Builders of small servo axes need a plug-in shaft coupling between the motor and a ball screw. The motor closes the end of a housing, so once it is offered up nobody can reach inside with a tool. One part of the coupling is fitted to each shaft beforehand. Moving the motor along its axis must then join them, and drawing it back must separate them. The axis reverses constantly and positions through the coupling, so lost motion shows in the work.

Both shafts are plain steel, 9 mm, to ISO 286 g6 or h7, without keyways, and usable for the last 14 mm. The housing is closed and dry. The bearings on both sides hold their shafts axially. No maintenance is planned between motor changes.

The maker is a drive-components firm with sawing, turning, milling, grinding, gear cutting, presswork, heat treatment and assembly. Outside suppliers provide castings, forgings, mouldings, sintered and formed-metal parts, springs, fasteners and surface treatment.

| Target or limit | Value |
|---|---|
| Yearly volume | 1,500 |
| Torque, reversing | 1.5 Nm |
| Speed | up to 12,000 rpm |
| Life at that speed | 10,000 h |
| Backlash | none |
| Torsional stiffness, shaft to shaft | at least 600 Nm/rad |
| Axial movement in service | 0.2 mm either way |
| Lateral misalignment | 0.08 mm |
| Angular misalignment | 1 degree |
| Axial force on the bearings in running | at most 25 N |
| Swept diameter | at most 23 mm |
| Installed length | at most 30 mm |
| Mass | at most 20 g |
| Temperature | -20 to +80 °C |

**Design reasoning**

**What the axis asks of the coupling**

The coupling must be stiff in twist and soft in every other direction. At 1.5 Nm and 600 Nm/rad, the whole path may wind up by only 0.0025 rad. The same path must give way axially, and on every turn sideways and in angle. Ten thousand hours at 12,000 rpm is 7.2 billion turns, so the flexing piece has to work below its endurance limit.

I rate the design above the brief: 1.75 Nm, 15,000 rpm, 0.25 mm axially, 0.1 mm sideways, 1.2 degrees and -30 to +100 °C.

**A flexing element without a sliding joint**

An Oldham coupling also plugs together blind. With 0.08 mm of offset, its disc slides 4 × 0.08 = 0.32 mm in each slot per turn. Over the life that is 2,300 km, and the wear becomes backlash.

A metal bellows has no sliding joint in the torque path. It twists as a thin tube while its folds bend, so I choose one in stainless steel 304. It has four folds, 12 mm inside the roots and 20.5 mm over the crests. Shear at the root is 1,750 / (2π × 6.11² × 0.22) = 34 MPa, which is low. Bending of the folds decides the life.

The wall is four plies of 0.055 mm. Bending stiffness goes with thickness cubed, so a single 0.22 mm sheet would be 16 times as stiff axially. I estimate 13 N/mm for the plies. The single sheet would then need about 166 N for the 0.8 mm of preload travel I want, against a limit of 25 N.

More folds would fit in 30 mm, but they soften the twist. I estimate 1,270 Nm/rad for four folds. Six would give about 850 before the hubs take their share.

**A joint that closes without play**

Straight-sided lobes need clearance to enter blind. Only 0.02 mm at a 6.1 mm radius is 0.0033 rad of backlash, more than the whole wind-up allowance. I therefore taper the lobes and let the bellows press them home.

Six lobes of 1.85 mm radius sit on a 12.2 mm circle, so no shaft needs turning more than 30 degrees to find a groove. At rated torque each carries 1,750 / 6.1 / 6 = 48 N. Only the flanks may touch: the lobe tips clear by 0.08 mm, the flats by 0.1 mm and the flange by 1.5 mm. A flank tolerance of 0.01 mm on each piece moves the seated position by up to 0.19 mm, which the flange gap absorbs.

The taper is 6 degrees a side. Torque pushes the nose out with about 287 × tan 6° = 30 N, while the preload is 0.8 × 13 = 10 N. Friction must hold the rest. At the lowest preload of 7 N that needs a coefficient of (30 − 7) / 287 = 0.08, which dry flanks should give. At 15 degrees the push would be 77 N and the coefficient needed about 0.24.

**Gripping a plain shaft in a short hub**

The bores are 9 mm H7, which leaves g6 and h7 shafts 0 to 0.03 mm of play for the clamp to close. Each hub is slit lengthwise and then crosswise through half its diameter. This frees a half-round jaw, hinged opposite one M2 × 6 screw. The cross slit keeps most of the jaw's bending away from the bellows seat and the lobes.

At 0.6 Nm the screw pulls about 0.6 / (0.2 × 0.002) = 1,500 N. At a friction coefficient of 0.2 the shaft slips at 2 × 0.2 × 1,500 × 4.5 mm = 2.7 Nm. That ignores the jaw's leverage, which I leave to pay for bending the hinge.

The screw head presses on its seat with 1,500 / 6.8 mm² = 220 MPa. A soft alloy such as 6060 would yield, so hubs and ring are aluminium 7075-T6. Together they hold about 4 cm³: 11 g in aluminium, but 32 g in steel, over the mass limit by themselves.

**Protecting the folds during fitting**

A fitter can push the halves together with the lobes out of phase. The nose would then ask the bellows for 3.8 + 0.8 = 4.6 mm. I extend the clamp hub as an 11.4 mm neck inside the bellows, where it meets the ring after 2 mm. That is about 0.5 mm a fold, against 0.65 mm between crests. The neck clears the roots by 0.3 mm all round.

**Making and buying the pieces**

At 1,500 a year, hubs and ring are turned from bar and milled. Cast blanks would still need their bores, seats and flanks machined. The forms follow the cutters:

- The flutes between the lobes have a 0.8 mm radius at the foot.
- The socket's grooves still have about 1 mm radius at their narrow end.
- The lengthwise slit ends in the arc of a 16 mm saw, leaving a 1.5 mm hinge at the end face that thickens inward.

The bellows is bought, hydroformed from nested tubes, with cuffs seam-welded so that all four plies share the torque. The screws are stock ISO 4762, class 12.9.

Each cuff stands in a groove 1.8 mm deep, centred by one wall with 0.04 mm of play on diameter, and is bonded with heat-cured epoxy. Counting only that wall, over the cuff's straight length, the bond carries 2.5 MPa in the hub and 2.6 MPa in the ring.

**Order of assembly**

1. Degrease the pieces, meter epoxy into the hub's groove and seat the wide cuff on its floor.
2. Fill the ring's groove and push the ring onto the narrow cuff.
3. Cure with hub and ring in one vee block, so that the socket runs true to the bore within 0.05 mm.
4. Run in both screws.
5. On the machine, clamp the bellows half, measure the seated position and clamp the plug hub 0.8 mm further forward. While the housing is still open, turn either shaft until a lobe and a groove face the same side, so that moving the motor along its axis is enough to join them. If the motor stands off its flange, draw it back and line them up again; bolt it down only once it seats.

**Check against the brief**

- **Yearly volume, 1,500:** not shown yet. Every process suits batches, but the milling time for flanks held to 0.01 mm must be worked out.
- **Torque, 1.5 Nm:** the clamps calculate to 2.7 Nm; clamps and bonds are to be tested.
- **Speed, 12,000 rpm:** to be tested. There is no balancing cut. I estimate 1 g·mm of unbalance per hub, or 1.6 N at that speed.
- **Life, 10,000 h:** to be tested. With all my ratings applied at once, I estimate that the last root has no fatigue reserve. The brief's values are milder, but the reserve at those must be worked out before release; if there is none, the bellows needs thinner plies.
- **Backlash, none:** to be tested at full torque. The flanks stay pressed through the axial movement, but must never be oiled. As no maintenance is planned, their wear is to be measured in the life test.
- **Stiffness, 600 Nm/rad:** to be tested; I estimate 750 with the shafts offset.
- **Axial movement, 0.2 mm:** met. The bellows works between 0.6 and 1.0 mm of its 2 mm travel.
- **Lateral 0.08 mm and angular 1 degree:** to be tested with the life. At my full ratings shortening, angle and offset bring the first fold up to 0.26 + 0.05 + 0.18 = 0.49 mm nearer the hub rim. A gap of 0.45 mm would let it graze, so it stands 0.65 mm off.
- **Axial force, 25 N:** to be tested; 1.0 × 13 = 13 N when set by measuring. Fitted to nominal length, tolerances could bring it to about 20 N.
- **Swept diameter, 23 mm:** met, 20.5 mm over crests and screw heads.
- **Installed length, 30 mm:** met, 25.5 mm.
- **Shaft length, 14 mm:** met; the hubs take 11.6 and 12.2 mm.
- **Mass, 20 g:** met, 15 g.
- **Temperature, -20 to +80 °C:** to be tested on the bonds.
- **Separating by drawing back:** not shown yet. Above a friction coefficient of tan 6° = 0.105 the nose holds itself, and I count on the bellows springing back from a pull of 35 N. The release pull after full torque must be worked out and tested; if it is higher, the taper must be wider.

Two more points remain open. The lobes must be within 10 degrees of the grooves before bolting down, or the motor stands 2.6 mm off its flange. The brief wants axial movement alone to join them, so the buyer must be asked whether lining up first is allowed; if not, nose and socket need lead-ins that turn the lobes into the grooves. The crest is also 1.7 times the root diameter, which must be agreed with the bellows supplier.

design.py (build123d, millimetres) builds the pieces and their assembly, and ends with product, the parts list, where each made piece names the folder of its shop programs. Its other words: bodies: what moves as one, the first standing still; joins: how the copies of a body hold; joints: a tree, each at 0 in the pose drawn; after: joints that move first; flexible: thin and springy; stops: copies that meet at the end of a range; springs: their two ends; order: each copy with the way it comes from, and how far; show: about six seconds of the product at work; stands: false if it is held, hung or bolted down; mounted: what a wall, door or bench holds; comes_out: pulls right out; spins: how it spins; flexes: a piece that bends as the hinge; part_of: the larger machine; yearly: how many are made in a year; spec: the ratings, loads, sizes and flows of such a product; turn: leaves its place by turning; tolerances: datums, sizes and fits that matter, by piece.

FILE: design.py
from math import radians, sqrt, tan

from build123d import *


# Ratings
TORQUE, SPEED = 1.75, 15000  # Nm, rpm
END_FLOAT, SKEW = 0.25, 1.2  # mm, degrees
PRELOAD = 0.8  # plugging shortens the bellows by this, which seats the taper with 10 N

# Hubs and ring
HUB_D = 20
BORE = 9  # ISO 286 H7, for a g6 or h7 shaft
EDGE, BORE_EDGE = 0.2, 0.1  # chamfers
HUB_L, RING_L, COLLAR_L = 7.3, 3.9, 6.9

# Shaft clamp
HUB_JAW, PLUG_JAW = 4.2, 4.7  # end face to cross slit
SLIT = 0.7
HINGE, SAW_D = 1.5, 16  # the lengthwise slit runs out in the far wall and leaves a hinge
SCREW_OFF, SCREW_Z = 7.6, 2.6  # screw axis from the shaft axis and from the end face
HEAD_SEAT = 2  # counterbore floor from the middle of the slit
CBORE_D = 4.2  # takes a knurled head at its largest, 3.98, and breaks out without a thin skin
CLEAR_D = 2.4  # ISO 273 medium

# Clamp screw, ISO 4762 M2 x 6, class 12.9, tightened to 0.6 Nm with low-strength thread lock
SCREW_D, SCREW_PITCH = 2, 0.4
SCREW_L = 6
HEAD_D, HEAD_H, KEY, KEY_DEPTH = 3.8, 2, 1.5, 1.1
KNURLS, KNURL = 48, 0.1

# Six-lobe taper of nose and socket, sized at the foot of the nose
LOBES, LOBE_CIRCLE, LOBE_R = 6, 12.2, 1.85
NOSE_L, TAPER, LEAD_IN, FLUTE_R = 5.3, 6, 0.35, 0.8
NOSE_AF, SOCKET_AF = 11.6, 11.8  # the flats stay clear of each other
RELIEF_R = 1.65  # the socket's grooves are pointed and clear the lobes' tips, so that only the flanks wedge
FLANGE_GAP, FLANK_TOL = 1.5, 0.01  # when seated; the flanks' tolerances move the gap by 0.2 either way

# Bellows, hydroformed from nested tubes by a bellows maker and left work-hardened:
# 13 N/mm along the axis, 135 N/mm across it, 1270 Nm/rad in torsion
FOLDS, FOLD_PITCH, FOLD_W, CREST_D = 4, 1.65, 1, 20.5
ROOT_D = 12
PLIES, PLY = 4, 0.055
WALL = PLIES * PLY
BELLOWS_L = (FOLDS - 1) * FOLD_PITCH + FOLD_W  # free, over the folds
HUB_GAP, RING_GAP = 0.65, 0.1  # the rims stand back so that the end folds can flex

# Bellows seats: each cuff stands on the floor of a groove filled with epoxy, and one wall centres it
RECESS_D, SPIGOT_D, CUFF_PLAY = 18.4, 16.4, 0.04  # the centring walls: round the hub's cuff, inside the ring's
HUB_GROOVE_W, RING_GROOVE_W, GROOVE_DEPTH = 2.2, 1.1, 1.8
RECESS_DEPTH = 0.6  # room for the first root to flex
SPIGOT_H, SPIGOT_LEAD = 0.4, 0.2
HUB_CUFF_D, RING_CUFF_D = RECESS_D - CUFF_PLAY - 2 * WALL, SPIGOT_D + CUFF_PLAY  # inside
HUB_CUFF_L, RING_CUFF_L = HUB_GAP + GROOVE_DEPTH, RING_GAP + GROOVE_DEPTH

# The hub's neck runs on inside the bellows and stops the ring before the folds shut or yield
NECK_D, STOP_TRAVEL = 11.4, 2
NECK_L = HUB_GAP + BELLOWS_L + RING_GAP - SPIGOT_H - STOP_TRAVEL

SWING, PIVOT_TO_RING, PIVOT_TO_FLANGE = 40, 9.3, 3.4
AXIS_Z = CREST_D / 2
BELLOWS_X = HUB_L + HUB_GAP
MOUTH_X = BELLOWS_X + BELLOWS_L + RING_GAP + RING_L
PIVOT = (MOUTH_X + PIVOT_TO_RING, 0, AXIS_Z)
PLUG_TRAVEL = PIVOT_TO_RING + PIVOT_TO_FLANGE - FLANGE_GAP

ON_BASE = (Align.CENTER, Align.CENTER, Align.MIN)


def taper_inset(height):
    """How far the flanks have drawn in at a height above the foot of the nose."""
    return height * tan(radians(TAPER))


def lobed_taper(across_flats, foot_z, height, pointed=False):
    """Round lobes on the corners of a hexagon, blended into its flats and tapered."""
    foot = Plane.XY.offset(foot_z)
    with BuildPart() as taper:
        with BuildSketch(foot) as outline:
            RegularPolygon(across_flats / 2, LOBES, major_radius=False)
            with PolarLocations(LOBE_CIRCLE / 2, LOBES):
                Circle(LOBE_R)
            fillet(outline.edges().filter_by(GeomType.LINE).vertices(), FLUTE_R)
            if pointed:
                with PolarLocations(LOBE_CIRCLE / 2, LOBES):
                    Rectangle(LOBE_R, LOBE_R, rotation=-45, align=Align.MIN)
                fillet(outline.vertices().sort_by_distance((0, 0))[-LOBES:], RELIEF_R)
        extrude(amount=height)
        draft(taper.faces().sort_by(Axis.Z)[1:-1], foot, TAPER)
    return taper.part


def saw_stop(jaw):
    """Y of the saw's axis at the end of the lengthwise slit."""
    depth = jaw + SLIT / 2
    return HUB_D / 2 - HINGE - sqrt(depth * (SAW_D - depth))


def screw_seat():
    """Where the screw's head bears, with Z pointing out of the counterbore."""
    return Location((-HEAD_SEAT, -SCREW_OFF, SCREW_Z), (0, -90, 0))


def clamp_collar(length, jaw):
    """A collar with a half-round jaw on +X, which the screw draws onto the shaft."""
    slit_floor = jaw + SLIT / 2
    saw_z = slit_floor - SAW_D / 2
    with BuildPart() as collar:
        Cylinder(HUB_D / 2, length, align=ON_BASE)
        Hole(BORE / 2)
        chamfer(collar.edges().group_by(Axis.Z)[0], EDGE)
        with BuildSketch(Plane.YZ):  # lengthwise slit
            with Locations((saw_stop(jaw), saw_z)):
                Circle(SAW_D / 2)
                Rectangle(HUB_D, SAW_D, align=(Align.MAX, Align.CENTER))
        extrude(amount=SLIT / 2, both=True, mode=Mode.SUBTRACT)
        with BuildSketch(Plane.XY.offset(jaw)):  # cross slit
            Rectangle(HUB_D, 2 * HUB_D, align=(Align.MIN, Align.CENTER))
        extrude(amount=SLIT, mode=Mode.SUBTRACT)
        with BuildSketch(Plane.XZ):  # round corner where the slits meet
            with Locations((0, slit_floor)):
                Circle(SLIT / 2)
        extrude(amount=HUB_D, mode=Mode.SUBTRACT)
        with Locations(screw_seat()):
            Cylinder(CBORE_D / 2, HUB_D, align=ON_BASE, mode=Mode.SUBTRACT)
            Hole(CLEAR_D / 2, HEAD_SEAT)
            Hole(SCREW_D / 2)  # ISO 261 M2, tapped through the jaw
    return collar.part


def make_clamp_hub():
    with BuildPart() as hub:
        add(clamp_collar(HUB_L, HUB_JAW))
        with Locations((0, 0, HUB_L)):
            Cylinder(NECK_D / 2, NECK_L, align=ON_BASE)
        for inner_r, depth in ((NECK_D / 2, RECESS_DEPTH), (RECESS_D / 2 - HUB_GROOVE_W, GROOVE_DEPTH)):
            with BuildSketch(Plane.XY.offset(HUB_L)):  # recess, then the cuff's groove
                Circle(RECESS_D / 2)
                Circle(inner_r, mode=Mode.SUBTRACT)
            extrude(amount=-depth, mode=Mode.SUBTRACT)
        with Locations((0, 0, HUB_L + NECK_L)):
            CounterSinkHole(BORE / 2, BORE / 2 + BORE_EDGE, counter_sink_angle=90)
    return hub.part


def make_plug_hub():
    with BuildPart() as plug:
        add(clamp_collar(COLLAR_L, PLUG_JAW))
        add(lobed_taper(NOSE_AF, COLLAR_L, NOSE_L))
        chamfer(plug.faces().sort_by(Axis.Z)[-1].edges(), LEAD_IN)
        with Locations((0, 0, COLLAR_L + NOSE_L)):
            CounterSinkHole(BORE / 2, BORE / 2 + BORE_EDGE, counter_sink_angle=90)
    return plug.part


def make_socket_ring():
    with BuildPart() as ring:
        Cylinder(HUB_D / 2, RING_L, align=ON_BASE)
        chamfer(ring.edges().group_by(Axis.Z)[0], EDGE)
        with Locations((0, 0, RING_L)):
            Cone(SPIGOT_D / 2, SPIGOT_D / 2 - SPIGOT_LEAD, SPIGOT_H, align=ON_BASE)
        with BuildSketch(Plane.XY.offset(RING_L)):  # the cuff's groove
            Circle(SPIGOT_D / 2 + RING_GROOVE_W)
            Circle(SPIGOT_D / 2, mode=Mode.SUBTRACT)
        extrude(amount=-GROOVE_DEPTH, mode=Mode.SUBTRACT)
        add(lobed_taper(SOCKET_AF, -FLANGE_GAP, FLANGE_GAP + RING_L + SPIGOT_H, pointed=True), mode=Mode.SUBTRACT)
        chamfer(ring.faces().sort_by(Axis.Z)[0].inner_wires()[0].edges(), LEAD_IN)
    return ring.part


def bellows_skin(out):
    """Radius and height of the wall from cuff to cuff: its inside at out = 0, its outside at out = WALL."""
    crest_r, root_r = FOLD_W / 2 - WALL + out, (FOLD_PITCH - FOLD_W) / 2 + WALL - out
    hub_cuff, ring_cuff, z = HUB_CUFF_D / 2 + out, RING_CUFF_D / 2 + out, FOLD_W / 2 - FOLD_PITCH
    with BuildLine(mode=Mode.PRIVATE) as skin:
        Line((hub_cuff, -HUB_CUFF_L), (hub_cuff, z))
        crest = CenterArc((hub_cuff - crest_r, z), crest_r, 0, 90)
        for _ in range(FOLDS):
            root = CenterArc((ROOT_D / 2 + out + root_r, z + FOLD_PITCH / 2), root_r, 270, -180)
            Line(crest @ 1, root @ 0)
            z += FOLD_PITCH
            crest = CenterArc(((CREST_D - FOLD_W) / 2, z), crest_r, -90, 180)
            Line(root @ 1, crest @ 0)
        bend = CenterArc((ring_cuff + root_r, z + FOLD_PITCH / 2), root_r, 270, -90)
        Line(crest @ 1, bend @ 0)
        Line(bend @ 1, (ring_cuff, BELLOWS_L + RING_CUFF_L))
    return skin.wire()


def make_bellows():
    inside, outside = bellows_skin(0), bellows_skin(WALL)
    with BuildPart() as bellows:
        with BuildSketch(Plane.XZ):
            with BuildLine():
                add([inside, outside])
                for cuff_d, z in ((HUB_CUFF_D, -HUB_CUFF_L), (RING_CUFF_D, BELLOWS_L + RING_CUFF_L)):
                    Line((cuff_d / 2, z), (cuff_d / 2 + WALL, z))
            make_face()
        revolve(axis=Axis.Z)
    return bellows.part


def make_clamp_screw():
    with BuildPart() as screw:
        Cylinder(HEAD_D / 2, HEAD_H, align=ON_BASE)
        with Locations((0, 0, -SCREW_L)):
            Cylinder(SCREW_D / 2, SCREW_L, align=ON_BASE)
        rims = screw.edges().sort_by(Axis.Z)
        chamfer([rims[0], rims[-1]], EDGE)
        with BuildSketch(Plane.XY.offset(HEAD_H)):
            RegularPolygon(KEY / 2, 6, major_radius=False)
        extrude(amount=-KEY_DEPTH, mode=Mode.SUBTRACT)
        with BuildSketch():
            with PolarLocations(HEAD_D / 2, KNURLS):
                Rectangle(KNURL, KNURL, rotation=45)
        extrude(amount=HEAD_H, mode=Mode.SUBTRACT)
    return screw.part


if __name__ == "__main__":
    hub_at = Location((0, 0, AXIS_Z), (0, 90, 0))
    plug_at = Location(PIVOT, (0, 0, SWING)) * Location((PIVOT_TO_FLANGE + COLLAR_L, 0, 0), (0, -90, 0))
    clamp_screw = make_clamp_screw()
    assembly = Compound(children=[
        hub_at * make_clamp_hub(),  # Clamp hub-1
        hub_at * Location((0, 0, BELLOWS_X)) * make_bellows(),  # Bellows-1
        Location((MOUTH_X, 0, AXIS_Z), (0, -90, 0)) * make_socket_ring(),  # Socket ring-1
        plug_at * make_plug_hub(),  # Plug hub-1
        hub_at * screw_seat() * clamp_screw,  # Clamp screw-1
        plug_at * screw_seat() * clamp_screw,  # Clamp screw-2
    ])

ALLOY, STAINLESS = "aluminium 7075-T6", "stainless steel 304"
JAW_THREAD = [{"male": False, "d": SCREW_D, "pitch": SCREW_PITCH, "from": [SLIT / 2, -SCREW_OFF, SCREW_Z],
               "to": [sqrt((HUB_D / 2) ** 2 - SCREW_OFF ** 2), -SCREW_OFF, SCREW_Z]}]
HUB_DATUMS = [[-SCREW_OFF, 0, 0], [-BORE / 2, 0, HUB_L + NECK_L / 2]]
BORE_FIT = {"at": [0, 0, HUB_L], "d": BORE, "size": "H7", "ra": 0.8}
RING_DATUMS = [[0, SPIGOT_D / 2, 0], [0, HUB_D / 2, RING_L / 4]]
RECESS_FIT = {"at": [-RECESS_D / 2, 0, HUB_L - GROOVE_DEPTH / 2], "size": "H8", "position": 0.03}
SPIGOT_FIT = {"at": [0, SPIGOT_D / 2, RING_L - GROOVE_DEPTH / 2], "size": "h8", "position": 0.03}
NOSE_FITS, SOCKET_FITS = [
    [{"at": [at.position.X, at.position.Y, foot_z + NOSE_L / 2], "place": FLANK_TOL}
     for at in PolarLocations(across_flats / 2 - taper_inset(NOSE_L / 2), LOBES, 180 / LOBES)]
    for across_flats, foot_z in ((NOSE_AF, COLLAR_L), (SOCKET_AF, -FLANGE_GAP))]
product = {
    "name": "Plug-in metal bellows coupling",
    "yearly": 1500,
    "part_of": "servo drive",
    "stands": False,
    "mounted": ["Clamp hub-1"],
    "pieces": {
        "Clamp hub": {"folder": "clamp_hub", "material": ALLOY, "finish": "aluminium", "threads": JAW_THREAD},
        "Bellows": {"bought": f"hydroformed coupling bellows {ROOT_D} x {CREST_D}, {PLIES} plies of {PLY}, {FOLDS} folds, "
                              f"cuffs seam-welded and sized to +-0.02, {HUB_CUFF_L + BELLOWS_L + RING_CUFF_L:.1f} +-0.1 long",
                    "material": STAINLESS, "finish": "stainless steel", "flexible": True},
        "Socket ring": {"folder": "socket_ring", "material": ALLOY, "finish": "aluminium"},
        "Plug hub": {"folder": "plug_hub", "material": ALLOY, "finish": "aluminium", "threads": JAW_THREAD},
        "Clamp screw": {"bought": f"ISO4762 M{SCREW_D}x{SCREW_L}", "finish": "nickel"},
    },
    "bodies": {"hub": ["Clamp hub-1", "Bellows-1", "Clamp screw-1"], "ring": ["Socket ring-1"],
               "plug": ["Plug hub-1", "Clamp screw-2"]},
    # The epoxy is heat-cured with hub and ring in one vee block; the socket then runs true to the bore within 0.05
    "joins": [["Bellows-1", "Clamp hub-1", "glue"], ["Bellows-1", "Socket ring-1", "glue"]],
    "joints": [
        # The ring hangs on the bellows and works at the preload, give or take the end float.
        # It also tilts about any diameter, shifts 0.1 sideways, and springs back from a pull of 35 N on unplugging
        {"name": "flex", "type": "turn-slide", "on": "hub", "moves": "ring", "at": [BELLOWS_X + BELLOWS_L / 2, 0, AXIS_Z],
         "axis": [-1, 0, 0], "about": [0, 0, 1], "range": {"turn": [-SKEW, SKEW], "slide": [0, STOP_TRAVEL]},
         "flexes": "Bellows-1"},
        # The lobes must be turned to within 10 degrees of the grooves before the motor is bolted down; nothing latches.
        {"name": "plug", "type": "turn-slide", "on": "ring", "moves": "plug", "at": PIVOT,
         "axis": [-1, 0, 0], "about": [0, 0, -1], "range": {"turn": [0, SWING], "slide": [0, PLUG_TRAVEL]},
         "after": {"plug.turn": SWING}, "comes_out": True},
    ],
    "stops": [{"joint": "plug.slide", "at": PLUG_TRAVEL, "between": ["Plug hub-1", "Socket ring-1"]},
              {"joint": "flex.slide", "at": STOP_TRAVEL, "between": ["Socket ring-1", "Clamp hub-1"]}],
    "springs": [{"copy": "Bellows-1", "from": ["hub", [HUB_L - GROOVE_DEPTH, 0, AXIS_Z + RING_CUFF_D / 2]],
                 "to": ["ring", [MOUTH_X - RING_L + GROOVE_DEPTH, 0, AXIS_Z + RING_CUFF_D / 2]]}],
    "spins": {"axis": [1, 0, 0], "at": [0, 0, AXIS_Z]},  # once plugged, it turns in the bearings of its shafts
    "order": [
        {"put": ["Clamp hub-1"]},
        {"put": ["Bellows-1"], "from": [1, 0, 0], "travel": 10},
        {"put": ["Socket ring-1"], "from": [1, 0, 0], "travel": 10},
        {"put": ["Clamp screw-1"], "from": [0, 0, 1], "travel": 15},
        {"group": "plug half", "steps": [{"put": ["Plug hub-1"]}, {"put": ["Clamp screw-2"], "from": [0, 0, -1], "travel": 15}]},
        {"put": ["@plug half"], "from": [1, 0, 0], "travel": 15},  # it is plugged in only on the machine
    ],
    "show": [
        {"move": {"plug.turn": SWING}, "seconds": 0.8},
        {"move": {"plug.slide": PLUG_TRAVEL}, "seconds": 1.2},
        *[{"move": {"flex.slide": PRELOAD + shift}, "seconds": 0.3} for shift in (END_FLOAT, 0)],
        *[{"move": {"flex.turn": angle}, "seconds": 0.3} for angle in (SKEW, -SKEW, 0)],
        {"move": {"spin": 720}, "seconds": 2.8, "steady": True},
    ],
    "tolerances": {
        "Clamp hub": {"general": "ISO 2768-fH", "datums": HUB_DATUMS, "features": [BORE_FIT, RECESS_FIT]},
        "Plug hub": {"general": "ISO 2768-fH", "datums": HUB_DATUMS, "features": [BORE_FIT, *NOSE_FITS]},
        "Socket ring": {"general": "ISO 2768-fH", "datums": RING_DATUMS, "features": [SPIGOT_FIT, *SOCKET_FITS]},
    },
    "spec": {
        "mates": [["Clamp hub-1", f"bore {BORE} H7"], ["Plug hub-1", f"bore {BORE} H7"]],
        "rpm": SPEED, "celsius": [-30, 100], "grams": 15, "size": [None, None, CREST_D],
        "loads": [{"on": "Socket ring-1", "newtons": 1000 * TORQUE / LOBE_CIRCLE, "way": [0, side, 0],
                   "at": [MOUTH_X - RING_L / 2, 0, AXIS_Z + side * LOBE_CIRCLE / 2]} for side in (1, -1)],
    },
}
